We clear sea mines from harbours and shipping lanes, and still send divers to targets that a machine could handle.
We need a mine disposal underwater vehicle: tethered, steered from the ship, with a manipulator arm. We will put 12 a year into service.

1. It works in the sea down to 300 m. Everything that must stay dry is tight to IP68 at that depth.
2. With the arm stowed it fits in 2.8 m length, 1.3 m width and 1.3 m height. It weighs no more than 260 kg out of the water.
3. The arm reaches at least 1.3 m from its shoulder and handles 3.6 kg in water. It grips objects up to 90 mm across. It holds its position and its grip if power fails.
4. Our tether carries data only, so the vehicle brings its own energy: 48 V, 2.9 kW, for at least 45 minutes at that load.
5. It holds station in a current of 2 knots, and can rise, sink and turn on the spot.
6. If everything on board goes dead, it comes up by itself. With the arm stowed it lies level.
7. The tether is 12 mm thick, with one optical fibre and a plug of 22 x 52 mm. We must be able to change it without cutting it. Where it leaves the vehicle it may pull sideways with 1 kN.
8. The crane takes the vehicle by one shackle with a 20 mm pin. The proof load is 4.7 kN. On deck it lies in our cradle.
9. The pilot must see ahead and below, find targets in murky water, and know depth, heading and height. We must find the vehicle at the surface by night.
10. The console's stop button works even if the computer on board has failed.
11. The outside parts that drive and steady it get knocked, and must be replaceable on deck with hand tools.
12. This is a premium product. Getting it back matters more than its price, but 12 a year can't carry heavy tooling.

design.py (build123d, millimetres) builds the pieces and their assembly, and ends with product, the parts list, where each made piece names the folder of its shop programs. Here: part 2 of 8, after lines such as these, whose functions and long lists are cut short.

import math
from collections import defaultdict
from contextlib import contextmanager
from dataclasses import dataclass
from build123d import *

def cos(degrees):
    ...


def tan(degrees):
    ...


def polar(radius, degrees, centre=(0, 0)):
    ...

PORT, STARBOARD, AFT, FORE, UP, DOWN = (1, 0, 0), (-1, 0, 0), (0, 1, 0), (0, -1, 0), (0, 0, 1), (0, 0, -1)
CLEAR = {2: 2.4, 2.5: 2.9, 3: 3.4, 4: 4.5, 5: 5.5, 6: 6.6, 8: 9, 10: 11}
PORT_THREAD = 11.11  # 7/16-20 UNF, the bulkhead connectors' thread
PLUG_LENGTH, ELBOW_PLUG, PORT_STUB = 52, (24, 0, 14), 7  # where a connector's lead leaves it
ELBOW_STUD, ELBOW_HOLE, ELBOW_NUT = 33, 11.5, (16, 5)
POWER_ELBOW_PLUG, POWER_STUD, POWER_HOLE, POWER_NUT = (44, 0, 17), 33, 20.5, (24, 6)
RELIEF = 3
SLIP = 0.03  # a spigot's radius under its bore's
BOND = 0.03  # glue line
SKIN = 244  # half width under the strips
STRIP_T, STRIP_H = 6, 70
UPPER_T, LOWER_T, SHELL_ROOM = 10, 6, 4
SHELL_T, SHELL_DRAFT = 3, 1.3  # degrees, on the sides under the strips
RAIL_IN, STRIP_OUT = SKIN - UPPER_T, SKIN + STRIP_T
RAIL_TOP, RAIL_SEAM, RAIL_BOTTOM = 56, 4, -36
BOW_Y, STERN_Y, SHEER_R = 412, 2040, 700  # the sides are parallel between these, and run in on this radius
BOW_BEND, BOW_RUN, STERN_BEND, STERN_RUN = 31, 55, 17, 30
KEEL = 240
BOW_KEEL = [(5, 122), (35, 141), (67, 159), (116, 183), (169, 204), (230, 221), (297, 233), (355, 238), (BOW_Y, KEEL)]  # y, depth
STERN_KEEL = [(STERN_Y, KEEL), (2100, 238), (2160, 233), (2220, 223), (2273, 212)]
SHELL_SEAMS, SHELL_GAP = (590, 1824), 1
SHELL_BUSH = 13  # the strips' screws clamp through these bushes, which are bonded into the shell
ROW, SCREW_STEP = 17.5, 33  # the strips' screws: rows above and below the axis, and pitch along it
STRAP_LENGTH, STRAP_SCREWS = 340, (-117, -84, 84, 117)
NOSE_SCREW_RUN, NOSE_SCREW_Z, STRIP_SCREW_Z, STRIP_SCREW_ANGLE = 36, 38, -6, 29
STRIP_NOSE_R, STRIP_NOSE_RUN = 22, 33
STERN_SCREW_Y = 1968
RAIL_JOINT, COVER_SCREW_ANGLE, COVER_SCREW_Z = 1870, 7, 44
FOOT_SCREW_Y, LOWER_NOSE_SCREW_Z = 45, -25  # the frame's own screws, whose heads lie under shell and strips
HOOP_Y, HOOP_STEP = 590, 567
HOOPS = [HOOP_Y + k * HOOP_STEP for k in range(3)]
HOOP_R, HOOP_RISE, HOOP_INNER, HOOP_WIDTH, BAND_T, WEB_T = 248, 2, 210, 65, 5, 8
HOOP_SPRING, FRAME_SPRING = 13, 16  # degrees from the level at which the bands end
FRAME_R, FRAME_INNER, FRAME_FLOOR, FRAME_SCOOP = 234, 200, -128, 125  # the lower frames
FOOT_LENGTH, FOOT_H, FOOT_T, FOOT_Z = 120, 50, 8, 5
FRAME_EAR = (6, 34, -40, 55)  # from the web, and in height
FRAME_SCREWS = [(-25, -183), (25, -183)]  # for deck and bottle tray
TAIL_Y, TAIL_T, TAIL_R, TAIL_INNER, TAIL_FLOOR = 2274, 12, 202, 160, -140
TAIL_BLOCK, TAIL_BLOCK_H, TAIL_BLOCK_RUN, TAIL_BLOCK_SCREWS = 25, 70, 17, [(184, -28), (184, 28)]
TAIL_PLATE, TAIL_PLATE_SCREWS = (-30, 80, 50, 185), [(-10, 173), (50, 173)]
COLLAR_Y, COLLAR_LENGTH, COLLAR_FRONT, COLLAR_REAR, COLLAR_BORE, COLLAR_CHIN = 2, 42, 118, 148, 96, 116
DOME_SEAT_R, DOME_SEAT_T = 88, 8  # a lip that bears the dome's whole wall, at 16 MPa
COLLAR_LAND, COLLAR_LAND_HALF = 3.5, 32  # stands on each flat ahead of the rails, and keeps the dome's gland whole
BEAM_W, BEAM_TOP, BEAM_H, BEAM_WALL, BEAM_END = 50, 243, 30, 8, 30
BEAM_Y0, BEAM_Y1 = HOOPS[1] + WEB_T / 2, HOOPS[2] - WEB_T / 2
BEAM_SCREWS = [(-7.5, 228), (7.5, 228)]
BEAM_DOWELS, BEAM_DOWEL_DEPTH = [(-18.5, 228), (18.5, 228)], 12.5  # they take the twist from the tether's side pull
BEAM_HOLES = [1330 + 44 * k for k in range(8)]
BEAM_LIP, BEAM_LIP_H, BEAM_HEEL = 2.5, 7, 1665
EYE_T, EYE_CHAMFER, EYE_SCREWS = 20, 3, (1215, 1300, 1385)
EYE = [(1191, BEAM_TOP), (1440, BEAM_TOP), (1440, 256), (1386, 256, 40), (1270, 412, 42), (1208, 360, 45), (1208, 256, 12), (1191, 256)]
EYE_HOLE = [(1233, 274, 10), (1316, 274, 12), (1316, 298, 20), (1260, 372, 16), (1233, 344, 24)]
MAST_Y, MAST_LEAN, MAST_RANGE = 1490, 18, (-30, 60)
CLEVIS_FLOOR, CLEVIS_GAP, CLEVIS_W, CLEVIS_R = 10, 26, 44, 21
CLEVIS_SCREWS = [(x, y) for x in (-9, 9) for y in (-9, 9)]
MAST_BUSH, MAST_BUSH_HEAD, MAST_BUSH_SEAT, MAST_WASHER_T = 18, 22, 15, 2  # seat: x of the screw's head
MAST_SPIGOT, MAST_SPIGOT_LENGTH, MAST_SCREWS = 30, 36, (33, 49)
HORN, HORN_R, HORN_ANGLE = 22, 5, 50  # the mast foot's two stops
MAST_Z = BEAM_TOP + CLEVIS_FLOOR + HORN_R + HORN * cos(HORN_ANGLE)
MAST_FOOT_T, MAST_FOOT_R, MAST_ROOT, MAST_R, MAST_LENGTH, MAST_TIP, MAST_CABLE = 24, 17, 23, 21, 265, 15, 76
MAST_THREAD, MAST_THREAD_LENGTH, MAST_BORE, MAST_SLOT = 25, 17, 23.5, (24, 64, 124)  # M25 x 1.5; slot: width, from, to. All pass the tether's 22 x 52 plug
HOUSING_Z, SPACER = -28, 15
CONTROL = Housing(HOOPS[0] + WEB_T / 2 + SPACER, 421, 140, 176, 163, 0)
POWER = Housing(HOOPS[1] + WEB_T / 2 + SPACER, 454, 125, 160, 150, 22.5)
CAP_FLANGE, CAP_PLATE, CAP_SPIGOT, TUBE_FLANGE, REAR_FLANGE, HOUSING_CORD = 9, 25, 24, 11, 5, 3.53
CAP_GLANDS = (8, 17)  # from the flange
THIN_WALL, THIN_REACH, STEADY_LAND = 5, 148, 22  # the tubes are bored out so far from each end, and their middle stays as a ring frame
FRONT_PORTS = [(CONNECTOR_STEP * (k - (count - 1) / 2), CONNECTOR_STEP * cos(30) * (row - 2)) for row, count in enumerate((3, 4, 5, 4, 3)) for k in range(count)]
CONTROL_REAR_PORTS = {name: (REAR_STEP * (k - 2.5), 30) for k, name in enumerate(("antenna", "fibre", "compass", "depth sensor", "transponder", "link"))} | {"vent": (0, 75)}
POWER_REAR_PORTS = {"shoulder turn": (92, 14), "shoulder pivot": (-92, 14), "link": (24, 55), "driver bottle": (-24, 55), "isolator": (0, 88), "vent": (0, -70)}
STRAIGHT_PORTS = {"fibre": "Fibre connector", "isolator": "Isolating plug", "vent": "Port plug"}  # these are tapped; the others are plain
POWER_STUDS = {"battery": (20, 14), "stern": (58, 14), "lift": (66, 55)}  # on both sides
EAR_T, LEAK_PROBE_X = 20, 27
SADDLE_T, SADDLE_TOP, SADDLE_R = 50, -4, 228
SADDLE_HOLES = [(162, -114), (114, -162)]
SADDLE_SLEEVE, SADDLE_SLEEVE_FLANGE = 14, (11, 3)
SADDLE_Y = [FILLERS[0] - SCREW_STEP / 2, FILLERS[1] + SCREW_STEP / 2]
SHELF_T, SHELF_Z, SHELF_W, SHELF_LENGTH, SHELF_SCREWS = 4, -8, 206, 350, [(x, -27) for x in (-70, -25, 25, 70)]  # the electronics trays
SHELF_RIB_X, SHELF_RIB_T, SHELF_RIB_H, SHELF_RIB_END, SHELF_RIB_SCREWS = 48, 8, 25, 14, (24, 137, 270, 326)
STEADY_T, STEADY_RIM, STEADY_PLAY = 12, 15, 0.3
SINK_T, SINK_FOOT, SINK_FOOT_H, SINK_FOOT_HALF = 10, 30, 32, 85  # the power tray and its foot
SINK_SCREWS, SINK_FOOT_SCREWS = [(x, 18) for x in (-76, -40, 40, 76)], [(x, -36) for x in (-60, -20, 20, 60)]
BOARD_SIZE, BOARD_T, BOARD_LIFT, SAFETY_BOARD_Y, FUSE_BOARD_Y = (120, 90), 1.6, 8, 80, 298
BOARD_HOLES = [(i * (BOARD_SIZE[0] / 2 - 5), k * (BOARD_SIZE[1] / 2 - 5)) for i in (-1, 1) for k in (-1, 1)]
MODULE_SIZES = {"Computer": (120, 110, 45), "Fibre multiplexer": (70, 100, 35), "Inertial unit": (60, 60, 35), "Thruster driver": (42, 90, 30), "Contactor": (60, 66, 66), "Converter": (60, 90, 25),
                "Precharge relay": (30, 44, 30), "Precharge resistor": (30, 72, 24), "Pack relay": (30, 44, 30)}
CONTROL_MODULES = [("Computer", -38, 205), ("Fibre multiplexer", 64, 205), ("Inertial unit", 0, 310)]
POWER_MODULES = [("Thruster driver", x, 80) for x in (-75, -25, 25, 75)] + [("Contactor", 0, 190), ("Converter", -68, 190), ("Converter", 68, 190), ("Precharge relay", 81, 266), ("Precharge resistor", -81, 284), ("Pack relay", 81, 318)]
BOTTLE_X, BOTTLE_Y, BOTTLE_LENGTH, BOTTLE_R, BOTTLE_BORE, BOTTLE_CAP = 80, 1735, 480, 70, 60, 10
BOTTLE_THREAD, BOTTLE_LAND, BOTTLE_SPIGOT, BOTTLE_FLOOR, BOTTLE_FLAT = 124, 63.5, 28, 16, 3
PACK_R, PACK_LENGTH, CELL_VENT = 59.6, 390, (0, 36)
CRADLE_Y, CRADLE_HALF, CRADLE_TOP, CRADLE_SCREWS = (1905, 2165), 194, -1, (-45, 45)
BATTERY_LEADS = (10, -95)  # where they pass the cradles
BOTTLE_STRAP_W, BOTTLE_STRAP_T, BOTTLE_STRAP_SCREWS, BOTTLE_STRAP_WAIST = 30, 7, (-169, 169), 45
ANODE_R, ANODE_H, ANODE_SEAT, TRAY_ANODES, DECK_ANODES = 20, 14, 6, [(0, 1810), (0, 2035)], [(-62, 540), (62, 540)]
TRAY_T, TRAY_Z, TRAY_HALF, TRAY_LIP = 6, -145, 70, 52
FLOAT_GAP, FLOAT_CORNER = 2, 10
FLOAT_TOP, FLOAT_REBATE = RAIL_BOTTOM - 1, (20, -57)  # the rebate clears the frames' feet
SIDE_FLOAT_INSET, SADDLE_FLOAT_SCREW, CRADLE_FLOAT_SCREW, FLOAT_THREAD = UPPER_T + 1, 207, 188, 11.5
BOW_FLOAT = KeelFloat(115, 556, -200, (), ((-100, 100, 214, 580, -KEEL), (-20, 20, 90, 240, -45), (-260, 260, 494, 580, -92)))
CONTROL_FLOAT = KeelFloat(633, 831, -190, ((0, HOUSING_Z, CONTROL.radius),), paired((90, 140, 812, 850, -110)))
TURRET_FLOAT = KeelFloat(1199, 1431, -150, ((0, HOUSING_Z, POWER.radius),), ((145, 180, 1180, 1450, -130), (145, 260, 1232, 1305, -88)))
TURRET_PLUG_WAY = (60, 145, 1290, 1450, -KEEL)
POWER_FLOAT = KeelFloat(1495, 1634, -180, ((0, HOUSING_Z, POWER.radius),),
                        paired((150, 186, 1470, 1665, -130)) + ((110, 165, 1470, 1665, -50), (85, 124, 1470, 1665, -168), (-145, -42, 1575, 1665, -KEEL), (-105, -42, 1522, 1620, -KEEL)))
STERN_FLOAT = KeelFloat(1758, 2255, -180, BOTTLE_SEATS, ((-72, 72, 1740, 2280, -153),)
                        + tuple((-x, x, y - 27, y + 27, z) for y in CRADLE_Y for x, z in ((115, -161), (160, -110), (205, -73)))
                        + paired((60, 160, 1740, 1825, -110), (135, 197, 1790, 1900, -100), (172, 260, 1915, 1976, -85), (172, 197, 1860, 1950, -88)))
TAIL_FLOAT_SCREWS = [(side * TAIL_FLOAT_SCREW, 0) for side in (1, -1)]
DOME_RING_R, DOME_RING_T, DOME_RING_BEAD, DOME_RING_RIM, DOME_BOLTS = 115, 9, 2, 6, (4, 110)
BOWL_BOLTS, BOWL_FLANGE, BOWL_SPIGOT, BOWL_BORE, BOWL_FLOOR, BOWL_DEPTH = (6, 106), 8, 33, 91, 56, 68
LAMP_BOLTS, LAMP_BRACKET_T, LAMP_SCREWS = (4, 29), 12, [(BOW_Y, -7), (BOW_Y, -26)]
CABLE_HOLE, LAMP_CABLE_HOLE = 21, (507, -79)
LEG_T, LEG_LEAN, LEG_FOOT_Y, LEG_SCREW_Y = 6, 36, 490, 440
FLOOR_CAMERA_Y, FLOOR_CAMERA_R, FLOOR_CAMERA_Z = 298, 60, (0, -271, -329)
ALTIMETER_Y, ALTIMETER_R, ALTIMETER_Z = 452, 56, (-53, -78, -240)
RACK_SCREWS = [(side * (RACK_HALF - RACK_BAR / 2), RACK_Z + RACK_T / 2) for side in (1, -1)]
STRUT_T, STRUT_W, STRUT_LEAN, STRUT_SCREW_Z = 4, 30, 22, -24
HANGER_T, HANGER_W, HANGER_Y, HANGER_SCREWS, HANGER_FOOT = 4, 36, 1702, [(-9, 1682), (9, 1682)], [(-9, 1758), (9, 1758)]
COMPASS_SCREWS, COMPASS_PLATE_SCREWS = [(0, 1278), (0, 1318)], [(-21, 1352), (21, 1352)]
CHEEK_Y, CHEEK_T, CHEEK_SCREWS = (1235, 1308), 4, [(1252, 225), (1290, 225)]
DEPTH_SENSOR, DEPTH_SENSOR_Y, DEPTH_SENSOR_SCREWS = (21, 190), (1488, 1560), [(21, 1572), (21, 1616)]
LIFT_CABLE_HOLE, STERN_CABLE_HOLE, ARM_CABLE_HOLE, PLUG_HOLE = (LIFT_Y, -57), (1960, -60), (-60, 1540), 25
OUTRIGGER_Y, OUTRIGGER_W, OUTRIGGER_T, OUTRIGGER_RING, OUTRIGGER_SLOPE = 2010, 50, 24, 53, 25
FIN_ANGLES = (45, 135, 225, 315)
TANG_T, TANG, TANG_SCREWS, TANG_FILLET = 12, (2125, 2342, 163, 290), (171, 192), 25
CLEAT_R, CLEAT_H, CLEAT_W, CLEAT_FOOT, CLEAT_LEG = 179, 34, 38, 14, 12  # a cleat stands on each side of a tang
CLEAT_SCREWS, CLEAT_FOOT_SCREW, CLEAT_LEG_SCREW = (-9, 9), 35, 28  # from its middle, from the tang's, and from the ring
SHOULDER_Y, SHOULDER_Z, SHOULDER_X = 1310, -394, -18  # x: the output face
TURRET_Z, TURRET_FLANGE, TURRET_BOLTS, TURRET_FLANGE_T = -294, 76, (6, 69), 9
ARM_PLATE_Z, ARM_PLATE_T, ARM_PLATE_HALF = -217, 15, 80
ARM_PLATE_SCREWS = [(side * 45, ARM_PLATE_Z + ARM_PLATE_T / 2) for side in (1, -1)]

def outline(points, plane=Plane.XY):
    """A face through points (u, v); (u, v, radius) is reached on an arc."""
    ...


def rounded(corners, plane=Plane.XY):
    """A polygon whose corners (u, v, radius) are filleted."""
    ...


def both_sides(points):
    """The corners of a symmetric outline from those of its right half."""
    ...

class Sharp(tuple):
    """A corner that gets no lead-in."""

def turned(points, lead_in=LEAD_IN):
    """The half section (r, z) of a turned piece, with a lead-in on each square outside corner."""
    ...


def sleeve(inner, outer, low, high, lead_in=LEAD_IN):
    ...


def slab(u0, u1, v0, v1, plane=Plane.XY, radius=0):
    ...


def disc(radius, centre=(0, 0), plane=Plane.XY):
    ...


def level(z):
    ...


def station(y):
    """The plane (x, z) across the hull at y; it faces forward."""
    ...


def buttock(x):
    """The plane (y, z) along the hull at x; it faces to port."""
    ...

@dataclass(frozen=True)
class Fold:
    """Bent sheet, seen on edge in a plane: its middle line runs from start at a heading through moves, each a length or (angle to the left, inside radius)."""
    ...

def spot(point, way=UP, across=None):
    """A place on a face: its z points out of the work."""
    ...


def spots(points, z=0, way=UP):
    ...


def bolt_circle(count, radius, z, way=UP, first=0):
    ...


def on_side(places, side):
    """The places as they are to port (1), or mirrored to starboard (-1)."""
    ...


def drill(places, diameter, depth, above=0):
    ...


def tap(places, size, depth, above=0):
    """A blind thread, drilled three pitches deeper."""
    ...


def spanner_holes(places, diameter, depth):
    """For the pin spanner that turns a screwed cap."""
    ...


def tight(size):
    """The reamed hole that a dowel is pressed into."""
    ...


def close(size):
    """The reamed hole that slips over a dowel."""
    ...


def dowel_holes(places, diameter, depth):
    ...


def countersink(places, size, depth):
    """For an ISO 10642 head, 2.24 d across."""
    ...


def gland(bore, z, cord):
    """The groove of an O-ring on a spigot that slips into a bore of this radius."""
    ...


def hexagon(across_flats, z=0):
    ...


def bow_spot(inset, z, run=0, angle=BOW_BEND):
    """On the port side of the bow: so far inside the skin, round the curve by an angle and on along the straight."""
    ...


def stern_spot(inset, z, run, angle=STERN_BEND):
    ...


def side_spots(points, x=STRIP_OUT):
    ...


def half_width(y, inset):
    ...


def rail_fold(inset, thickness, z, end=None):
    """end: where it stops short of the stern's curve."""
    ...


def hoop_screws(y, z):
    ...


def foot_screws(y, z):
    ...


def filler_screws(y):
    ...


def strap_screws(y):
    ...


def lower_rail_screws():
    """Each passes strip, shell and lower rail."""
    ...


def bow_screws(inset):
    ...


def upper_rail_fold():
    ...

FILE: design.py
def make_upper_rail_port():
    with BuildPart() as rail:
        extrude(upper_rail_fold().section(), RAIL_TOP - RAIL_SEAM)
        drill(side_spots([p for y in HOOPS for p in hoop_screws(y, ROW)], SKIN), CLEAR[8], UPPER_T)
        countersink(side_spots([p for y in HOOPS for p in foot_screws(y, ROW)], SKIN), 6, UPPER_T)
        countersink([bow_spot(0, NOSE_SCREW_Z, NOSE_SCREW_RUN)], 8, UPPER_T)
    return rail.part


def make_upper_rail_starboard():
    return mirror(make_upper_rail_port(), Plane.YZ)


def stern_rail_fold():
    return Fold(level(RAIL_SEAM), (SKIN - UPPER_T / 2, RAIL_JOINT), 90, (STERN_Y - RAIL_JOINT, (STERN_BEND, SHEER_R - UPPER_T), STERN_RUN), UPPER_T)


def make_stern_rail_port():
    """The upper rail's stern end is rolled on its own, and butt-welded on."""
    with BuildPart() as rail:
        extrude(stern_rail_fold().section(), RAIL_TOP - RAIL_SEAM)
        drill(side_spots(hoop_screws(OUTRIGGER_Y, ROW), SKIN), 8, UPPER_T)
        drill([stern_spot(0, ROW, TAIL_BLOCK_RUN)], 6, UPPER_T)
        drill([stern_spot(0, COVER_SCREW_Z, 0, COVER_SCREW_ANGLE)], 6, UPPER_T + 1)
    return rail.part


def make_stern_rail_starboard():
    return mirror(make_stern_rail_port(), Plane.YZ)


def lower_rail_fold():
    return rail_fold(SHELL_ROOM, LOWER_T, RAIL_BOTTOM)


def make_lower_rail_port():
    face = SKIN - SHELL_ROOM
    with BuildPart() as rail:
        extrude(lower_rail_fold().section(), RAIL_SEAM - RAIL_BOTTOM)
        drill(side_spots(lower_rail_screws(), face) + bow_screws(SHELL_ROOM), CLEAR[8], LOWER_T + 1)
        drill(side_spots(LAMP_SCREWS, face), CLEAR[6], LOWER_T + 1)
        drill(side_spots([(LEG_SCREW_Y, -ROW)], face) + [stern_spot(SHELL_ROOM, -ROW, TAIL_BLOCK_RUN)], 6, LOWER_T)
        countersink(side_spots([p for y in HOOPS for p in foot_screws(y, -ROW)] + [(y, -ROW) for y in SADDLE_Y], face) + [bow_spot(SHELL_ROOM, LOWER_NOSE_SCREW_Z, NOSE_SCREW_RUN)], 6, LOWER_T)
    return rail.part


def make_lower_rail_starboard():
    return mirror(make_lower_rail_port(), Plane.YZ)


def bow_strip_fold():
    run = STRIP_NOSE_RUN + STRIP_NOSE_R
    start = tuple(bow_spot(-STRIP_T / 2, 0, run).position)[:2]
    return Fold(level(-STRIP_H / 2), start, 90 - BOW_BEND, (run, (BOW_BEND, SHEER_R), HOOP_Y - STRAP_LENGTH / 2 - BOW_Y), STRIP_T)


def make_bow_strip_port():
    nose, r, h = bow_spot(-STRIP_T, STRIP_SCREW_Z, STRIP_NOSE_RUN), STRIP_NOSE_R, STRIP_H / 2
    taper_y = bow_spot(0, 0).position.Y
    with BuildPart() as strip:
        extrude(bow_strip_fold().section(), STRIP_H)
        for way in (1, -1):
            edge = STRIP_SCREW_Z + way * r
            extrude(outline([(0, edge), (taper_y, edge), (BOW_Y, way * h), (BOW_Y, way * STRIP_H), (0, way * STRIP_H)], Plane.YZ), STRIP_OUT + 1, mode=Mode.SUBTRACT)
            extrude(outline([(0, way * r), (-r, 0, way * r), (-2 * r, 0), (-2 * r, 2 * way * r), (0, 2 * way * r)], Plane(nose)), 2 * STRIP_T, both=True, mode=Mode.SUBTRACT)
        countersink(bow_screws(-STRIP_T), 8, STRIP_T + 1)
        drill(side_spots(LAMP_SCREWS), CLEAR[6], STRIP_T + 1)
    return strip.part


def make_bow_strip_starboard():
    return mirror(make_bow_strip_port(), Plane.YZ)


def stern_strip_fold():
    start = HOOPS[2] + STRAP_LENGTH / 2
    return Fold(level(-STRIP_H / 2), (SKIN + STRIP_T / 2, start), 90, (STERN_Y - start, (STERN_BEND, SHEER_R), STERN_RUN), STRIP_T)


def make_stern_strip_port():
    with BuildPart() as strip:
        extrude(stern_strip_fold().section(), STRIP_H)
        countersink(side_spots([(STERN_SCREW_Y, -ROW)]), 8, STRIP_T)
        drill(side_spots(hoop_screws(OUTRIGGER_Y, ROW) + hoop_screws(OUTRIGGER_Y, -ROW)), CLEAR[8], STRIP_T)
    return strip.part


def make_stern_strip_starboard():
    return mirror(make_stern_strip_port(), Plane.YZ)


def make_hoop_strap():
    """Ties the upper rail to the lower one at each hoop."""
    with BuildPart() as strap:
        extrude(slab(-STRAP_LENGTH / 2, STRAP_LENGTH / 2, -STRIP_H / 2, STRIP_H / 2), STRIP_T)
        countersink(spots(hoop_screws(0, ROW) + hoop_screws(0, -ROW) + strap_screws(0), STRIP_T), 8, STRIP_T)
    return strap.part


def make_filler_strip():
    half = (HOOP_STEP - STRAP_LENGTH - 1) / 2
    with BuildPart() as strip:
        extrude(slab(-half, half, -STRIP_H / 2, STRIP_H / 2), STRIP_T)
        countersink(spots(filler_screws(0), STRIP_T), 8, STRIP_T)
    return strip.part


def hull_section(y, depth, walls, top=RAIL_SEAM - 0.5):
    """Nearly upright sides on a half ellipse. walls: the insets of the skin's two faces, or of one for a solid body; each is (sideways, at the keel)."""
    sides = []
    for inset, lift in walls:
        rim, w = (half_width(y, inset) - (RAIL_SEAM - z) * tan(SHELL_DRAFT) for z in (top, RAIL_BOTTOM))
        bilge = Edge.make_ellipse(w, min(depth + RAIL_BOTTOM - lift, w - 1), Plane((0, y, RAIL_BOTTOM), x_dir=PORT, z_dir=FORE), 180, 360)
        sides.append((rim, [Edge.make_line((-rim, y, top), (-w, y, RAIL_BOTTOM)), bilge, Edge.make_line((w, y, RAIL_BOTTOM), (rim, y, top))]))
    outer, inner = sides[0][0], sides[-1][0]
    rims = [Edge.make_line((k * outer, y, top), (k * inner, y, top)) for k in (1, -1)] if len(sides) > 1 else [Edge.make_line((outer, y, top), (-outer, y, top))]
    return Face(Wire([edge for _, edges in sides for edge in edges] + rims))


def hull_sections(keel, insets, **more):
    """Sections at even steps along a keel line."""
    line, count = Edge.make_spline([Vector(*p) for p in keel]), 17
    for k in range(count):
        point, way = line.position_at(k / (count - 1)), line.tangent_at(k / (count - 1))
        steep = 1 if min(abs(point.X - BOW_Y), abs(point.X - STERN_Y)) < 1 else 1 / way.X
        yield hull_section(point.X, point.Y, [(inset, inset * steep) for inset in insets], **more)


def shell_screws(y0, y1, x=SKIN):
    holes = side_spots([p for p in lower_rail_screws() + LAMP_SCREWS if y0 < p[0] < y1], x)
    return holes + on_side(holes, -1)


def cable_holes(points):
    return [spot((side * SKIN, y, z), (side, 0, 0)) for y, z in points for side in (1, -1)]


def make_shell_bush():
    with BuildPart() as bush:
        revolve(sleeve(4.25, SHELL_BUSH / 2 - 2 * BOND, 0, SHELL_ROOM, 0.2), Axis.Z)
    return bush.part


def make_bow_shell():
    end = SHELL_SEAMS[0]
    nose = bow_screws(0)
    with BuildPart() as shell:
        sections = list(hull_sections(BOW_KEEL, (0, SHELL_T)))
        loft(sections)
        extrude(sections[-1], end - BOW_Y, dir=AFT)
        drill(shell_screws(0, end) + nose + on_side(nose, -1), SHELL_BUSH, 2 * SHELL_ROOM, 1)
        drill(cable_holes([LAMP_CABLE_HOLE]), CABLE_HOLE, 40)
        for y, radius in ((FLOOR_CAMERA_Y, FLOOR_CAMERA_R), (ALTIMETER_Y, ALTIMETER_R)):
            drill([spot((0, y, -KEEL - 1), DOWN)], 2 * radius + 6, 60)
    return shell.part


def middle_shell(start, end):
    """The two middle shells part at the arm's turret"""
    with BuildPart() as shell:
        extrude(hull_section(start + SHELL_GAP, KEEL, [(0, 0), (SHELL_T, SHELL_T)]), end - start - SHELL_GAP, dir=AFT)
        drill(shell_screws(start, end), SHELL_BUSH, 2 * SHELL_ROOM, 1)
        drill([spot((0, SHOULDER_Y, -KEEL - 1), DOWN)], 2 * TURRET_FLANGE + 8, 60)
    return shell.part


def make_fore_middle_shell():
    with BuildPart() as shell:
        add(middle_shell(SHELL_SEAMS[0], SHOULDER_Y))
        drill(cable_holes([LIFT_CABLE_HOLE]), PLUG_HOLE, 40)
    return shell.part


def make_aft_middle_shell():
    with BuildPart() as shell:
        add(middle_shell(SHOULDER_Y, SHELL_SEAMS[1]))
        drill([spot((*ARM_CABLE_HOLE, -KEEL - 1), DOWN)], PLUG_HOLE, 60)
    return shell.part


def make_stern_shell():
    start = SHELL_SEAMS[1] + SHELL_GAP
    with BuildPart() as shell:
        sections = list(hull_sections(STERN_KEEL, (0, SHELL_T)))
        loft(sections)
        extrude(sections[0], STERN_Y - start, dir=FORE)
        drill(shell_screws(start, TAIL_Y), SHELL_BUSH, 2 * SHELL_ROOM, 1)
        drill(cable_holes([STERN_CABLE_HOLE]), PLUG_HOLE, 40)
    return shell.part


def band_fold(radius, spring):
    return Fold(level(-HOOP_WIDTH / 2), polar(radius - BAND_T / 2, spring), 90 + spring, ((180 - 2 * spring, radius - BAND_T),), BAND_T)


def make_hoop_band():
    with BuildPart() as band:
        extrude(band_fold(HOOP_R, HOOP_SPRING).section(), HOOP_WIDTH)
    return band.part


def make_frame_band():
    with BuildPart() as band:
        extrude(band_fold(FRAME_R, FRAME_SPRING).section(), HOOP_WIDTH)
    return band.part


def make_hoop_web():
    """Drawn about the hoop's centre."""
    outer, side, low, knee = HOOP_R - BAND_T, RAIL_IN - FOOT_T, FOOT_Z - HOOP_RISE, FOOT_Z + FOOT_H + 3 - HOOP_RISE
    shoulder, inner = math.sqrt(outer**2 - knee**2), math.sqrt(HOOP_INNER**2 - low**2)
    with BuildPart() as web:
        extrude(outline([(inner, low), (side, low), (side, knee), (shoulder, knee), (-shoulder, knee, outer), (-side, knee), (-side, low), (-inner, low), (inner, low, -HOOP_INNER)], level(-WEB_T / 2)), WEB_T)
        drill(spots([(x, z - HOOP_RISE) for x, z in BEAM_SCREWS], WEB_T / 2), CLEAR[8], WEB_T)
        drill(spots([(x, z - HOOP_RISE) for x, z in BEAM_DOWELS], WEB_T / 2), close(8), WEB_T)
    return web.part


def make_frame_web():
    """The lower frames carry the housings, the deck, the arm and the bottle tray."""
    outer, side = FRAME_R - BAND_T, RAIL_IN - FOOT_T
    with BuildPart() as web:
        with BuildSketch(level(-WEB_T / 2)):
            add(disc(outer))
            add(slab(-side, side, -outer, -FOOT_Z), mode=Mode.INTERSECT)
            add(disc(FRAME_INNER) & slab(-outer, outer, FRAME_FLOOR, 0), mode=Mode.SUBTRACT)
            add(disc(FRAME_SCOOP, (0, HOUSING_Z)), mode=Mode.SUBTRACT)
        extrude(amount=WEB_T)
        hung = [(x, z + HOUSING_Z) for housing in (CONTROL, POWER) for x, z in housing.hangers()]
        drill(spots(hung, WEB_T / 2), CLEAR[6], WEB_T)
        drill(spots(ARM_PLATE_SCREWS, WEB_T / 2), CLEAR[8], WEB_T)
        drill(spots(FRAME_SCREWS + deck_rib_root_screws(), WEB_T / 2), CLEAR[6], WEB_T)
    return web.part


def make_hoop_foot():
    """Its seams to the web are bevelled and dressed flush, so that the ears lie flat on it."""
    with BuildPart() as foot:
        extrude(slab(-FOOT_LENGTH / 2, FOOT_LENGTH / 2, FOOT_Z, FOOT_Z + FOOT_H, radius=3), FOOT_T)
        drill(spots(hoop_screws(0, ROW), FOOT_T), CLEAR[8], FOOT_T)
        drill(spots(foot_screws(0, ROW), FOOT_T), 6, FOOT_T)
    return foot.part


def make_frame_ear():
    """Stands up from a frame's foot on each side of the web, and ties it to the hoop's foot above."""
    with BuildPart() as ear:
        extrude(slab(*FRAME_EAR, radius=2), FOOT_T)
        drill(spots([(SCREW_STEP / 2, z) for z in (ROW, -ROW)], FOOT_T), 8, FOOT_T)
    return ear.part


def tang_screws():
    return [polar(r, angle) for angle in FIN_ANGLES for r in TANG_SCREWS]


def cleat_screws():
    return [polar(side * CLEAT_FOOT_SCREW, angle + 90, polar(CLEAT_R + r, angle)) for angle in FIN_ANGLES for r in CLEAT_SCREWS for side in (1, -1)]


def make_tail_ring():
    """The fourth hoop: a closed ring that carries the fins."""
    blocks = [(side * x, z) for x, z in TAIL_BLOCK_SCREWS for side in (1, -1)]
    with BuildPart() as ring:
        with BuildSketch():
            add(disc(TAIL_R))
            add(disc(TAIL_INNER) & slab(-TAIL_R, TAIL_R, TAIL_FLOOR, TAIL_R), mode=Mode.SUBTRACT)
        extrude(amount=TAIL_T)
        drill(spots(blocks + tang_screws() + FRAME_SCREWS, TAIL_T), CLEAR[6], TAIL_T)
        drill(spots(cleat_screws(), TAIL_T), 8, TAIL_T)
        countersink(spots(RACK_SCREWS, 0, DOWN), 5, TAIL_T)
        drill(spots(TAIL_PLATE_SCREWS, TAIL_T), 6, TAIL_T)
        drill(spots(TAIL_FLOAT_SCREWS, TAIL_T), 5, TAIL_T)
    return ring.part


def tail_block_place():
    return stern_spot(UPPER_T, 0, TAIL_BLOCK_RUN)


def tail_block_end():
    """How far the mitred end lies from the rail screws, on the rail's face."""
    return (TAIL_Y - tail_block_place().position.Y) / cos(STERN_BEND)


def make_tail_block():
    """Joins both rails to the tail ring."""
    end, start = tail_block_end(), -TAIL_BLOCK_RUN + 2
    to_block = tail_block_place().inverse()
    with BuildPart() as block:
        extrude(outline([(start, 0), (end, 0), (end + TAIL_BLOCK * tan(STERN_BEND), -TAIL_BLOCK), (start, -TAIL_BLOCK)], Plane.XZ), TAIL_BLOCK_H / 2, both=True)
        drill(spots([(0, ROW), (0, -ROW)]), CLEAR[6], TAIL_BLOCK)
        drill(spots([(0, ROW), (0, -ROW)], -TAIL_BLOCK, DOWN), 11, 1)
        tap([to_block * spot((x, TAIL_Y, z), AFT) for x, z in TAIL_BLOCK_SCREWS], 6, 15)
    return block.part


def make_tail_plate():
    with BuildPart() as plate:
        extrude(slab(*TAIL_PLATE, radius=4), STRIP_T)
        drill(spots(TAIL_PLATE_SCREWS, STRIP_T), CLEAR[6], STRIP_T)
    return plate.part


COLLAR = Plane((0, COLLAR_Y, 0), x_dir=STARBOARD, z_dir=AFT).location


def collar_screws():
    return [bow_spot(UPPER_T, z, NOSE_SCREW_RUN) for z in (NOSE_SCREW_Z, STRIP_SCREW_Z)]


def collar_blank():
    return turned([(DOME_SEAT_R, 0), (COLLAR_FRONT, 0), (COLLAR_REAR, COLLAR_LENGTH - 2), (COLLAR_REAR, COLLAR_LENGTH), (COLLAR_BORE, COLLAR_LENGTH), (COLLAR_BORE, DOME_SEAT_T), (DOME_SEAT_R, DOME_SEAT_T)], 1)


def collar_flats():
    return [COLLAR.inverse() * Rot(0, turn, 0) * bow_spot(UPPER_T, 0, NOSE_SCREW_RUN) for turn in (0, 180)]


def collar_land(flat):
    return slab(-60, NOSE_SCREW_RUN - BOW_RUN - 0.5, -COLLAR_LAND_HALF, COLLAR_LAND_HALF, Plane(flat))


def make_nose_collar():
    """z runs aft and y up. Flats take the rails' ends, and the chin is cut back to lie in the shell."""
    knee, wide = RAIL_BOTTOM - 1, COLLAR_REAR + 20
    with BuildPart() as collar:
        revolve(collar_blank(), Axis.Z)
        with BuildSketch() as chin:
            add(slab(-wide, wide, -wide, knee))
            add(disc(COLLAR_CHIN), mode=Mode.SUBTRACT)
            fillet([v for v in chin.vertices() if abs(v.Y - knee) < 0.01 and abs(v.X) < COLLAR_CHIN], 7)
        extrude(amount=COLLAR_LENGTH, mode=Mode.SUBTRACT)
        for flat, way in zip(collar_flats(), (1, -1)):
            seat = slab(-wide, wide, -way * wide, way * (RAIL_TOP + 0.5), Plane(flat))
            extrude(seat - collar_land(flat), 40, dir=Plane(flat).z_dir, mode=Mode.SUBTRACT)
            extrude(seat.moved(Pos(Plane(flat).z_dir * COLLAR_LAND)), 40, mode=Mode.SUBTRACT)
        tap([COLLAR.inverse() * p for side in (1, -1) for p in on_side(collar_screws(), side)], 8, 12)
        tap([COLLAR.inverse() * p for side in (1, -1) for p in on_side([bow_spot(UPPER_T, LOWER_NOSE_SCREW_Z, NOSE_SCREW_RUN)], side)], 6, 11.5)
        tap(bolt_circle(*DOME_BOLTS, 0, DOWN, 45), 4, 10)
        tap(bolt_circle(*BOWL_BOLTS, COLLAR_LENGTH, UP, 30), 5, 12)
    return collar.part


# ---------------------------------------------------------------- lifting gear and tether mast


def beam_underside(points):
    return spots(points, BEAM_TOP - BEAM_H, DOWN)


def beam_rebates(plane):
    return [slab(side * BEAM_W / 2, side * BEAM_W, BEAM_Y0 - 20, BEAM_HEEL, plane, 8) for side in (1, -1)]


def clevis_screws():
    return [(x, MAST_Y + y) for x, y in CLEVIS_SCREWS]


def beam_dowels():
    return [spot((x, y, z), way) for x, z in BEAM_DOWELS for y, way in ((BEAM_Y0, FORE), (BEAM_Y1, AFT))]

def make_lifting_beam():
    """A channel, milled from below, with solid ends. Its top and its heel stand out over the sides."""
    half, low, roof = BEAM_W / 2, BEAM_TOP - BEAM_H, BEAM_TOP - BEAM_WALL
    with BuildPart() as beam:
        extrude(slab(-half - BEAM_LIP, half + BEAM_LIP, BEAM_Y0, BEAM_Y1, level(low)), BEAM_H)
        extrude(beam_rebates(level(low)), BEAM_H - BEAM_LIP_H, mode=Mode.SUBTRACT)
        extrude(slab(BEAM_WALL - half, half - BEAM_WALL, BEAM_Y0 + BEAM_END, BEAM_Y1 - BEAM_END - 20, level(low), 8), roof - low, mode=Mode.SUBTRACT)
        tap([spot((x, y, z), way) for x, z in BEAM_SCREWS for y, way in ((BEAM_Y0, FORE), (BEAM_Y1, AFT))], 8, 19)
        dowel_holes(beam_dowels(), tight(8), BEAM_DOWEL_DEPTH)
        drill([spot((side * half, y, BEAM_SCREWS[0][1]), (side, 0, 0)) for y in BEAM_HOLES for side in (1, -1)], 6.5, BEAM_WALL)
        drill(spots([(0, y) for y in EYE_SCREWS], BEAM_TOP), CLEAR[10], BEAM_WALL)
        drill(spots(clevis_screws(), BEAM_TOP), CLEAR[8], BEAM_WALL)
        drill(side_spots(CHEEK_SCREWS, half), 6, BEAM_WALL)
        tap(beam_underside(COMPASS_PLATE_SCREWS + DEPTH_SENSOR_SCREWS + HANGER_SCREWS), 5, 9)
    return beam.part


def make_beam_block():
    """Spreads the beam's screws on the front of the middle hoop."""
    with BuildPart() as block:
        extrude(slab(-BEAM_W / 2, BEAM_W / 2, BEAM_TOP - BEAM_H - 4, BEAM_TOP - 2, radius=2), WEB_T)
        drill(spots(BEAM_SCREWS, WEB_T), CLEAR[8], WEB_T)
    return block.part


def eye_blank():
    with BuildPart() as blank:
        extrude(rounded(EYE, buttock(-EYE_T / 2)), EYE_T)
        extrude(rounded(EYE_HOLE, buttock(-EYE_T / 2)), EYE_T, mode=Mode.SUBTRACT)
    return blank.part


def make_lifting_eye():
    with BuildPart() as eye:
        add(eye_blank())
        chamfer(eye.faces().filter_by(Axis.X).edges(), EYE_CHAMFER)
        tap(spots([(0, y) for y in EYE_SCREWS], BEAM_TOP, DOWN), 10, 15)
    return eye.part


def make_mast_clevis():
    """Drawn about the mast's pivot."""
    base, r = BEAM_TOP - MAST_Z, CLEVIS_R
    with BuildPart() as clevis:
        extrude(outline([(-r, base), (r, base), (r, 0), (-r, 0, r)], buttock(-CLEVIS_W / 2)), CLEVIS_W)
        extrude(slab(-CLEVIS_GAP / 2, CLEVIS_GAP / 2, -r, r, level(base + CLEVIS_FLOOR)), 60, mode=Mode.SUBTRACT)
        drill([spot((CLEVIS_W / 2, 0, 0), PORT)], MAST_BUSH, CLEVIS_W)
        drill([spot((CLEVIS_W / 2, 0, 0), PORT)], MAST_BUSH_HEAD, CLEVIS_W / 2)
        drill(spots(CLEVIS_SCREWS, base, DOWN), 8, CLEVIS_FLOOR)
    return clevis.part


def mast_screws(radius):
    """From aft; they turn the mast's slot that way, and take the tether's pull."""
    return [spot((0, radius, z), AFT) for z in MAST_SCREWS]


def mast_foot_outline():
    aft, fore = HORN_ANGLE + MAST_LEAN + MAST_RANGE[1] - 90, MAST_LEAN + MAST_RANGE[0] - HORN_ANGLE - 90
    with BuildSketch() as sketch:
        add(disc(MAST_FOOT_R))
        add(slab(-MAST_FOOT_R, MAST_FOOT_R, 0, MAST_ROOT))
        for angle in (aft, fore):
            add(disc(HORN_R, polar(HORN, angle)))
        make_hull()
    return sketch.sketch


def make_mast_foot():
    """The mast stands along z, on the spigot. A horn lands on the clevis's floor at each end of the swing.
    A side pull of 1 kN on the tether bends the spigot with 91 MPa, and bears on the pivot's hole with 153."""
    with BuildPart() as foot:
        extrude(buttock(-MAST_FOOT_T / 2) * mast_foot_outline(), MAST_FOOT_T, dir=PORT)
        top, r = MAST_ROOT + MAST_SPIGOT_LENGTH, MAST_SPIGOT / 2 - SLIP
        revolve(turned([(0, MAST_ROOT), Sharp((r, MAST_ROOT)), (r, top), (0, top)]), Axis.Z)
        drill([spot((MAST_FOOT_T / 2, 0, 0), PORT)], MAST_BUSH, MAST_FOOT_T)
        tap(mast_screws(MAST_SPIGOT / 2), 6, 12.5)
    return foot.part


def mast_slot():
    width, low, high = MAST_SLOT
    return slab(-width / 2, width / 2, low, high, station(0), 6)


def make_mast():
    """The tether's plug goes down the bore and out through the slot aft, and its bend restrictor is then screwed in."""
    cone, socket, thread, relief = MAST_LENGTH - 22, MAST_ROOT + MAST_SPIGOT_LENGTH + 1, MAST_LENGTH - MAST_THREAD_LENGTH, MAST_THREAD / 2 + 0.3
    with BuildPart() as mast:
        revolve(turned([(MAST_SPIGOT / 2, MAST_ROOT), (MAST_R, MAST_ROOT), (MAST_R, cone), (MAST_TIP, MAST_LENGTH), Sharp((MAST_THREAD / 2, MAST_LENGTH)), Sharp((MAST_THREAD / 2, thread)), (relief, thread), (relief, thread - RELIEF),
                        Sharp((MAST_BORE / 2, thread - RELIEF)), Sharp((MAST_BORE / 2, socket)), (MAST_SPIGOT / 2, socket)]), Axis.Z)
        extrude(mast_slot(), -MAST_R, mode=Mode.SUBTRACT)
        countersink(mast_screws(MAST_R - 0.5), 6, 7)
    return mast.part


def make_bend_restrictor():
    with BuildPart() as restrictor:
        revolve(turned([(6.5, -15), (MAST_THREAD / 2, -15), (MAST_THREAD / 2, 0), (MAST_TIP, 0), (MAST_TIP, 60), (11, 120), (6.5, 120)]), Axis.Z)
    return restrictor.part


def make_mast_bush():
    """The mast's pivot, through both cheeks: a side pull of 1 kN bends it with 77 MPa. Its head slides in the port cheek, so that the nut sets the friction without bending the cheeks."""
    shank, head, step, end = MAST_BUSH / 2 - SLIP, MAST_BUSH_HEAD / 2 - SLIP, CLEVIS_GAP / 2, CLEVIS_W / 2
    with BuildPart() as bush:
        revolve(turned([(4.2, 0.5 - end), (shank, 0.5 - end), (shank, step), (head, step), (head, end), (7, end), (7, MAST_BUSH_SEAT), Sharp((4.2, MAST_BUSH_SEAT))]), Axis.Z)
    return bush.part


def make_mast_washer():
    with BuildPart() as washer:
        revolve(sleeve(4.2, 14, 0, MAST_WASHER_T, 0), Axis.Z)
    return washer.part


def make_friction_washer():
    with BuildPart() as washer:
        revolve(sleeve(MAST_BUSH / 2 + 0.2, MAST_FOOT_R, 0, (CLEVIS_GAP - MAST_FOOT_T) / 2, 0), Axis.Z)
    return washer.part


# ---------------------------------------------------------------- pressure housings and battery bottles (z runs aft, y up)


def bored_out(bore, radius, start, end):
    """The half section of a wider stretch in a bore; its ends are ramps."""
    ramp = radius - bore
    return outline([(bore - 1, start - 1), (radius, start + ramp), (radius, end - ramp), (bore - 1, end + 1)], Plane.XZ)


def housing_tube(h, land=0):
    """land: keeps its bore ahead of the rear cap, for a steady."""
    front, rear, seat = CAP_FLANGE, h.length - REAR_FLANGE, CAP_SPIGOT + 2
    with BuildPart() as tube:
        revolve(turned([(h.bore + 1.5, front), (h.flange, front), (h.flange, front + TUBE_FLANGE), (h.radius, front + TUBE_FLANGE), (h.radius, rear), (h.bore + 1.5, rear), (h.bore + 0.5, rear - 3), (h.bore + 0.5, rear - seat),
                        (h.bore, rear - seat - 1), (h.bore, front + seat + 1), (h.bore + 0.5, front + seat), (h.bore + 0.5, front + 3)]), Axis.Z)
        for stretch in ((front + seat, front + THIN_REACH), (rear - THIN_REACH, rear - seat - land)):
            revolve(bored_out(h.bore, h.radius - THIN_WALL, *stretch), Axis.Z, mode=Mode.SUBTRACT)
        drill(spots(h.bolts(), front, DOWN), 6, TUBE_FLANGE)
        tap(rear_bolts(h, rear), 4, 13)
    return tube.part


def rear_bolts(h, z, way=UP):
    return bolt_circle(6, h.radius - 4.5, z, way)


def cap_profile(h, rim, flange):
    """A cap's outer face is z = 0, and its spigot enters the tube's turned seat."""
    spigot, end = h.bore + 0.5 - SLIP, flange + CAP_SPIGOT
    return turned([(0, 0), (rim, 0), (rim, flange), (spigot, flange), (spigot, end), (spigot - 9, end), (spigot - 9, CAP_PLATE), (0, CAP_PLATE)], 1)


def cap_features(h, flange, ports):
    for z in CAP_GLANDS:
        gland(h.bore + 0.5, flange + z, HOUSING_CORD)
    if ports:
        drill(spots(ports, 0, DOWN), PORT_THREAD, CAP_PLATE)


def make_control_tube():
    return housing_tube(CONTROL, STEADY_LAND)


def make_power_tube():
    return housing_tube(POWER)


def make_connector_cap():
    with BuildPart() as cap:
        revolve(cap_profile(CONTROL, CONTROL.flange, CAP_FLANGE), Axis.Z)
        cap_features(CONTROL, CAP_FLANGE, FRONT_PORTS)
        tap(spots(SHELF_SCREWS, CAP_PLATE), 5, 11)
        drill(spots(CONTROL.bolts(), 0, DOWN), CLEAR[6], CAP_FLANGE)
    return cap.part


def make_power_front_cap():
    with BuildPart() as cap:
        revolve(cap_profile(POWER, POWER.flange, CAP_FLANGE), Axis.Z)
        cap_features(POWER, CAP_FLANGE, [])
        drill(spots(POWER.bolts(), 0, DOWN), CLEAR[6], CAP_FLANGE)
    return cap.part


def rear_cap(h, ports):
    with BuildPart() as cap:
        revolve(cap_profile(h, h.radius, REAR_FLANGE), Axis.Z)
        cap_features(h, REAR_FLANGE, [at for name, at in ports.items() if name in STRAIGHT_PORTS])
        drill(spots([at for name, at in ports.items() if name not in STRAIGHT_PORTS], 0, DOWN), ELBOW_HOLE, CAP_PLATE)
        drill(rear_bolts(h, 0, DOWN), CLEAR[4], REAR_FLANGE)
    return cap.part


def make_control_rear_cap():
    return rear_cap(CONTROL, CONTROL_REAR_PORTS)


def make_power_rear_cap():
    with BuildPart() as cap:
        add(rear_cap(POWER, POWER_REAR_PORTS))
        drill(spots(both_sides(list(POWER_STUDS.values())), 0, DOWN), POWER_HOLE, CAP_PLATE)
        tap(spots(SINK_FOOT_SCREWS, CAP_PLATE), 6, 11.5)
    return cap.part


def make_housing_spacer():
    with BuildPart() as spacer:
        revolve(sleeve(CLEAR[6] / 2, 9, 0, SPACER), Axis.Z)
    return spacer.part


def housing_ear(h):
    """Ties a rear cap to the lower rail: the housing floats in water, and would lift off its saddle."""
    screw = rear_bolts(h, 0)[0].position.X
    with BuildPart() as ear:
        extrude(rounded([(screw - 8, RAIL_BOTTOM, 3), (RAIL_IN, RAIL_BOTTOM), (RAIL_IN, 0), (RAIL_IN - 30, 0, 10), (screw - 8, HOUSING_Z + 8, 3)]), EAR_T / 2, both=True)
        drill([Pos(screw, HOUSING_Z, EAR_T / 2)], CLEAR[4], EAR_T)
        tap([spot((RAIL_IN, -ROW, 0), PORT)], 8, 17)
    return ear.part


def make_control_ear():
    return housing_ear(CONTROL)


def make_power_ear():
    return housing_ear(POWER)


def saddle(h, arm_plate):
    """The housing lies in its seat, and the leads run through its holes.."""
    side = math.sqrt(SADDLE_R**2 - 70**2)
    with BuildPart() as part:
        with BuildSketch(level(-SADDLE_T / 2)):
            add(outline(both_sides([(RAIL_IN, RAIL_BOTTOM), (RAIL_IN, SADDLE_TOP), (RAIL_IN - 34, SADDLE_TOP), (h.radius, HOUSING_Z - 12)]) + [(-side, -70), (side, -70, SADDLE_R)]))
            add(disc(h.radius + 0.05, (0, HOUSING_Z)), mode=Mode.SUBTRACT)
            for centre in both_sides(SADDLE_HOLES):
                add(disc(16, centre), mode=Mode.SUBTRACT)
        extrude(amount=SADDLE_T)
        tap([spot((side * RAIL_IN, -ROW, z), (side, 0, 0)) for z, _ in hoop_screws(0, 0) for side in (1, -1)], 8, 22)
        tap([spot((side * RAIL_IN, -ROW, 0), (side, 0, 0)) for side in (1, -1)], 6, 16)
        tap([spot((side * SADDLE_FLOAT_SCREW, SADDLE_TOP, 0), AFT) for side in (1, -1)], 5, FLOAT_THREAD)
        if arm_plate:
            drill(spots(ARM_PLATE_SCREWS, SADDLE_T / 2), SADDLE_SLEEVE, SADDLE_T)
    return part.part


def make_control_saddle():
    return saddle(CONTROL, False)


def make_power_saddle():
    return saddle(POWER, True)


def make_saddle_sleeve():
    """Pressed into the saddle. The arm plate's screw clamps steel on metal through it, and the pair holds 4 kN by friction."""
    r, bore, (flange, thickness) = SADDLE_SLEEVE / 2 + 0.04, 4.25, SADDLE_SLEEVE_FLANGE
    with BuildPart() as tube:
        revolve(turned([Sharp((bore, -SADDLE_T)), (r, -SADDLE_T), (r, 0), (flange, 0), (flange, thickness), Sharp((bore, thickness))], 0.3), Axis.Z)
    return tube.part


def shelf_fold():
    """x across, y into the housing from the cap's inner face, z up. One lip is screwed to the cap, the other to the steady."""
    t, low = SHELF_T, SHELF_SCREWS[0][1] - 9
    lip = SHELF_Z - low - 2 * t
    return Fold(buttock(-SHELF_W / 2), (t / 2, low), 90, (lip, (-90, t), SHELF_LENGTH - 4 * t, (-90, t), lip), t)


def module_screws(name, x=0, y=0):
    return [(x, y + k * (MODULE_SIZES[name][1] / 2 - 12)) for k in (-1, 1)]


def board_holes(board_y):
    return [(x, y + board_y) for x, y in BOARD_HOLES]


def tray_holes(modules, board_y, thickness):
    drill(spots([p for module in modules for p in module_screws(*module)], SHELF_Z), CLEAR[4], thickness)
    drill(spots(board_holes(board_y), SHELF_Z), 3, thickness)


def shelf_rib_screws():
    return [(side * SHELF_RIB_X, y) for y in SHELF_RIB_SCREWS for side in (1, -1)]


def make_control_tray():
    """On its two ribs, between cap and steady, it rings at about 150 Hz; the propellers' blades pass at 70 at most."""
    with BuildPart() as tray:
        extrude(shelf_fold().section(), SHELF_W)
        for side in (1, -1):
            extrude(slab(side * (SHELF_W / 2 - 12), side * SHELF_W, -1, 20, level(-60)), 60, mode=Mode.SUBTRACT)
        drill([spot((x, y, z), AFT) for x, z in SHELF_SCREWS for y in (SHELF_T, SHELF_LENGTH)], CLEAR[5], SHELF_T)
        drill(spots(shelf_rib_screws(), SHELF_Z), CLEAR[4], SHELF_T)
        tray_holes(CONTROL_MODULES, SAFETY_BOARD_Y, SHELF_T)
    return tray.part


def make_tray_rib():
    top = SHELF_Z - SHELF_T
    with BuildPart() as rib:
        extrude(slab(SHELF_RIB_END, SHELF_LENGTH - SHELF_RIB_END, top - SHELF_RIB_H, top, buttock(-SHELF_RIB_T / 2)), SHELF_RIB_T)
        tap(spots([(0, y) for y in SHELF_RIB_SCREWS], top), 4, 9.5)
    return rib.part


def make_tray_steady():
    """Carries the control tray's far end, on an O-ring that slides in the tube. The rear cap's wires pass through its window."""
    outer, inner = CONTROL.bore - STEADY_PLAY, CONTROL.bore - STEADY_RIM
    with BuildPart() as steady:
        revolve(sleeve(0, outer, 0, STEADY_T, 1), Axis.Z)
        gland(CONTROL.bore, STEADY_T / 2, HOUSING_CORD)
        extrude(disc(inner) & slab(-outer, outer, SHELF_Z, outer), STEADY_T, dir=UP, mode=Mode.SUBTRACT)
        drill([Pos(side * 42, -72, STEADY_T) for side in (1, -1)], 56, STEADY_T)
        drill(spots(SHELF_SCREWS, STEADY_T), 3.8, STEADY_T)
    return steady.part


def make_power_tray():
    """A heat sink: with paste at each face, it leads the units' 110 W through its foot and the cap to the sea, at a rise of 30 K."""
    with BuildPart() as tray:
        extrude(slab(-SHELF_W / 2, SHELF_W / 2, 1, SHELF_LENGTH, level(SHELF_Z), 6), -SINK_T)
        drill(spots(SINK_SCREWS, SHELF_Z), CLEAR[6], SINK_T)
        tray_holes(POWER_MODULES, FUSE_BOARD_Y, SINK_T)
    return tray.part


def make_tray_foot():
    top = SHELF_Z - SINK_T
    with BuildPart() as foot:
        extrude(slab(-SINK_FOOT_HALF, SINK_FOOT_HALF, 0, SINK_FOOT, level(top)), -SINK_FOOT_H)
        drill([spot((x, SINK_FOOT, z), AFT) for x, z in SINK_FOOT_SCREWS], CLEAR[6], SINK_FOOT)
        tap(spots(SINK_SCREWS, top), 6, 11.5)
    return foot.part


def module(name):
    w, length, height = MODULE_SIZES[name]
    with BuildPart() as box:
        extrude(slab(-w / 2, w / 2, -length / 2, length / 2, radius=3), height - 8)
        extrude(slab(5 - w / 2, w / 2 - 5, -length / 2, 14 - length / 2, level(height - 8)), 8)
        drill(spots(module_screws(name), 0, DOWN), 4, 10)
    return box.part


def make_computer():
    return module("Computer")


def make_fibre_multiplexer():
    return module("Fibre multiplexer")


def make_inertial_unit():
    return module("Inertial unit")


def make_thruster_driver():
    return module("Thruster driver")


def make_contactor():
    return module("Contactor")


def make_converter():
    return module("Converter")


def make_precharge_relay():
    return module("Precharge relay")


def make_precharge_resistor():
    return module("Precharge resistor")


def make_pack_relay():
    return module("Pack relay")


def bare_board():
    with BuildPart() as board:
        extrude(slab(-BOARD_SIZE[0] / 2, BOARD_SIZE[0] / 2, -BOARD_SIZE[1] / 2, BOARD_SIZE[1] / 2), BOARD_T)
        drill(spots(BOARD_HOLES, BOARD_T), 3.2, BOARD_T)
    return board.part


def make_safety_board():
    return bare_board()


def make_fuse_board():
    return bare_board()


def make_board_pillar():
    with BuildPart() as pillar:
        extrude(hexagon(5.5), BOARD_LIFT)
        revolve(sleeve(0, 1.5, -5, 0, 0), Axis.Z)
        drill([Pos(0, 0, BOARD_LIFT)], 3, 6)
    return pillar.part


def bottle_flat():
    """From and to, along a bottle's underside: it lies on both cradles, and its ends stop against them."""
    start, reach = BOTTLE_Y + BOTTLE_CAP, SADDLE_T / 2 + 0.2
    return CRADLE_Y[0] - start - reach, CRADLE_Y[1] - start + reach


def make_battery_bottle():
    """Each mouth has a seal land, then a thread, and is bored out behind that; the middle centres the pack."""
    length, (start, end) = BOTTLE_LENGTH - 2 * BOTTLE_CAP, bottle_flat()
    mouth = [(BOTTLE_LAND + 1, 0), (BOTTLE_LAND, 2.5), (BOTTLE_LAND, 16), (BOTTLE_THREAD / 2, 16), (BOTTLE_THREAD / 2, BOTTLE_SPIGOT + 1), (BOTTLE_LAND, BOTTLE_SPIGOT + 1), (BOTTLE_LAND, THIN_REACH - BOTTLE_LAND + BOTTLE_BORE), (BOTTLE_BORE, THIN_REACH)]
    with BuildPart() as bottle:
        revolve(turned([(BOTTLE_R, length), (BOTTLE_R, 0)] + mouth + [(r, length - z) for r, z in mouth[::-1]]), Axis.Z)
        extrude(slab(-BOTTLE_R, BOTTLE_R, -BOTTLE_R - 1, BOTTLE_FLAT - BOTTLE_R, level(start)), end - start, mode=Mode.SUBTRACT)
    return bottle.part


def screwed_spigot(land, thread, z, seal_length, length):
    """Half section of a spigot from z on: a seal land, a relief, and a fine thread at its tip."""
    root = thread / 2 - 1.2
    return [(land - SLIP, z), (land - SLIP, z + seal_length), (root, z + seal_length), (root, z + seal_length + RELIEF), (thread / 2, z + seal_length + RELIEF), (thread / 2, z + length)]


def screwed_mouth(land, thread, z, seal_length, length, way=1):
    """The bore that takes such a spigot, from its mouth at z inward."""
    steps = [(land + 0.6, 0), (land, 1.5), (land, seal_length + 2), (thread / 2, seal_length + 2), (thread / 2, length), (thread / 2 + 0.3, length), (thread / 2 + 0.3, length + RELIEF)]
    return [(r, z + way * depth) for r, depth in steps]


def bottle_cap_body():
    end = BOTTLE_CAP + BOTTLE_SPIGOT
    revolve(turned([(0, 0), (BOTTLE_R, 0), (BOTTLE_R, BOTTLE_CAP)] + screwed_spigot(BOTTLE_LAND, BOTTLE_THREAD, BOTTLE_CAP, 15, BOTTLE_SPIGOT) + [(52, end), (52, BOTTLE_FLOOR), (0, BOTTLE_FLOOR)]), Axis.Z)
    for z in (5, 11.5):
        gland(BOTTLE_LAND, BOTTLE_CAP + z, 2.5)


def make_bottle_cap():
    with BuildPart() as cap:
        bottle_cap_body()
    return cap.part


def make_bottle_connector_cap():
    with BuildPart() as cap:
        bottle_cap_body()
        drill([spot((0, 0, 0), DOWN)], POWER_HOLE, BOTTLE_FLOOR)
        drill(spots([CELL_VENT], 0, DOWN), PORT_THREAD, BOTTLE_FLOOR)
        spanner_holes(bolt_circle(2, 55, 0, DOWN), 6.2, 5)
    return cap.part


def make_cell_vent():
    """Lets gas from the cells out of the bottle."""
    with BuildPart() as vent:
        revolve(turned([(0, -PORT_STUB), (PORT_THREAD / 2, -PORT_STUB), (PORT_THREAD / 2, 0), (7.5, 0), (7.5, 12), (0, 12)]), Axis.Z)
        extrude(hexagon(16), 6)
    return vent.part


def make_leak_probe():
    with BuildPart() as probe:
        extrude(slab(-10, 10, -4, 4, radius=2), 4)
    return probe.part


def make_battery_pack():
    with BuildPart() as pack:
        revolve(sleeve(0, PACK_R, 0, PACK_LENGTH, 2), Axis.Z)
    return pack.part


def pack_pad():
    return (BOTTLE_LENGTH - 2 * (BOTTLE_CAP + BOTTLE_SPIGOT) - PACK_LENGTH) / 2


def make_pack_pad():
    """Foam rings hold the pack between the caps."""
    with BuildPart() as pad:
        revolve(sleeve(40, PACK_R, 0, pack_pad(), 0), Axis.Z)
    return pad.part


def tray_fold():
    t, length = TRAY_T, TAIL_Y - HOOPS[2] - WEB_T / 2
    lip, radius = TRAY_LIP - 2.5 * t, 1.5 * t
    return Fold(buttock(-TRAY_HALF), (t / 2, -TRAY_LIP), 90, (lip, (-90, radius), length - 5 * t, (-90, radius), lip), t)


def make_bottle_tray():
    start = HOOPS[2] + WEB_T / 2
    with BuildPart() as tray:
        extrude(tray_fold().section(), 2 * TRAY_HALF)
        drill([spot((x, y, z - TRAY_Z), way) for x, z in FRAME_SCREWS for y, way in ((0, FORE), (TAIL_Y - start, AFT))] + spots([(x, y - start) for x, y in TRAY_ANODES]), 6, TRAY_T)
        drill(spots([(x, y - start) for x in CRADLE_SCREWS for y in CRADLE_Y]), CLEAR[8], TRAY_T)
    return tray.part


def make_anode():
    with BuildPart() as anode:
        revolve(turned([(CLEAR[6] / 2, 0), (ANODE_R, 0), (ANODE_R - 4, ANODE_H), (7, ANODE_H), (7, ANODE_SEAT), (CLEAR[6] / 2, ANODE_SEAT)], 0), Axis.Z)
    return anode.part


def make_bottle_cradle():
    with BuildPart() as cradle:
        with BuildSketch(level(-SADDLE_T / 2)):
            add(rounded(both_sides([(TRAY_HALF, TRAY_Z), (CRADLE_HALF, -40), (CRADLE_HALF, CRADLE_TOP)])))
            for side in (1, -1):
                add(disc(BOTTLE_R, (side * BOTTLE_X, 0)) & slab(-CRADLE_HALF, CRADLE_HALF, BOTTLE_FLAT - BOTTLE_R - 0.2, 0), mode=Mode.SUBTRACT)
            add(disc(22, (0, BATTERY_LEADS[1])), mode=Mode.SUBTRACT)
        extrude(amount=SADDLE_T)
        tap([spot((x, TRAY_Z, 0), FORE) for x in CRADLE_SCREWS], 8, 22)
        tap([spot((x, CRADLE_TOP, 0), AFT) for x in (*BOTTLE_STRAP_SCREWS, 0)], 6, 19)
        tap([spot((side * CRADLE_HALF, STRUT_SCREW_Z, 0), (side, 0, 0)) for side in (1, -1)], 6, 14)
        tap([spot((side * CRADLE_FLOAT_SCREW, CRADLE_TOP, 0), AFT) for side in (1, -1)], 5, FLOAT_THREAD)
    return cradle.part


def make_bottle_strap():
    """A double arch that screws draw down across a gap onto both bottles."""
    outer, foot, low = BOTTLE_R + BOTTLE_STRAP_T, BOTTLE_STRAP_SCREWS[1] + 12, CRADLE_TOP + 2
    with BuildPart() as strap:
        with BuildSketch(level(-BOTTLE_STRAP_W / 2)) as sketch:
            add(slab(-foot, foot, low, low + 12))
            add(slab(-20, 20, low, BOTTLE_STRAP_WAIST))
            for side in (1, -1):
                add(disc(outer, (side * BOTTLE_X, 0)) & slab(-foot, foot, low, outer + 1))
            fillet([v for v in sketch.vertices() if abs(v.Y - BOTTLE_STRAP_WAIST) < 0.01 or abs(v.Y - low - 12) < 0.01 and abs(v.X) < foot - 1], 6)
            for side in (1, -1):
                add(disc(BOTTLE_R, (side * BOTTLE_X, 0)), mode=Mode.SUBTRACT)
        extrude(amount=BOTTLE_STRAP_W)
        drill([spot((x, low + 12, 0), AFT) for x in BOTTLE_STRAP_SCREWS], CLEAR[6], 12)
        drill([spot((0, BOTTLE_STRAP_WAIST, 0), AFT)], CLEAR[6], BOTTLE_STRAP_WAIST)
    return strap.part


# ---------------------------------------------------------------- floats


def hull_plan(inset, z):
    """Seen from above, so far inside the skin."""
    ends = [disc(SHEER_R - inset, (SKIN - SHEER_R, y), level(z)) & disc(SHEER_R - inset, (SHEER_R - SKIN, y), level(z)) for y in (BOW_Y, STERN_Y)]
    return slab(inset - SKIN, SKIN - inset, BOW_Y, STERN_Y, level(z)) + ends


def bilge(f):
    """The inside of the shells."""
    inset = SHELL_T + BOND
    with BuildPart() as room:
        extrude(hull_section(BOW_Y, KEEL, [(inset, inset)]), STERN_Y - BOW_Y, dir=AFT)
        for keel in [BOW_KEEL] * (f.start < BOW_Y) + [STERN_KEEL] * (f.end > STERN_Y):
            loft(list(hull_sections(keel, (inset,))))
    return room.part


def float_ways(ways):
    return [slab(*plan, level(floor), FLOAT_CORNER) for *plan, floor in ways]


def keel_float(f):
    with BuildPart() as block:
        add(bilge(f))
        extrude(slab(-SKIN, SKIN, f.start, f.end, level(f.limber)), FLOAT_TOP - f.limber, mode=Mode.INTERSECT)
        extrude(slab(-STRIP_OUT, STRIP_OUT, f.start - 1, f.end + 1, level(FLOAT_REBATE[1])) - hull_plan(*FLOAT_REBATE), KEEL, dir=UP, mode=Mode.SUBTRACT)
        for x, z, radius in f.seats:
            extrude(disc(radius + FLOAT_GAP, (x, z), station(f.start)), f.end - f.start, dir=AFT, mode=Mode.SUBTRACT)
        for way in float_ways(f.ways):
            extrude(way, KEEL, mode=Mode.SUBTRACT)
    return block.part


def make_bow_float():
    return keel_float(BOW_FLOAT)


def make_control_float():
    return keel_float(CONTROL_FLOAT)


def turret_float(ways=()):
    with BuildPart() as block:
        add(keel_float(TURRET_FLOAT))
        extrude(slab(-SKIN, ARM_PLATE_HALF + FLOAT_GAP, TURRET_FLOAT.start, TURRET_FLOAT.end, level(-KEEL)), KEEL, mode=Mode.SUBTRACT)
        for way in float_ways(ways):
            extrude(way, KEEL, mode=Mode.SUBTRACT)
    return block.part


def make_turret_float_port():
    return turret_float([TURRET_PLUG_WAY])


def make_turret_float_starboard():
    return mirror(turret_float(), Plane.YZ)


def make_power_float():
    return keel_float(POWER_FLOAT)


def make_stern_float():
    return keel_float(STERN_FLOAT)
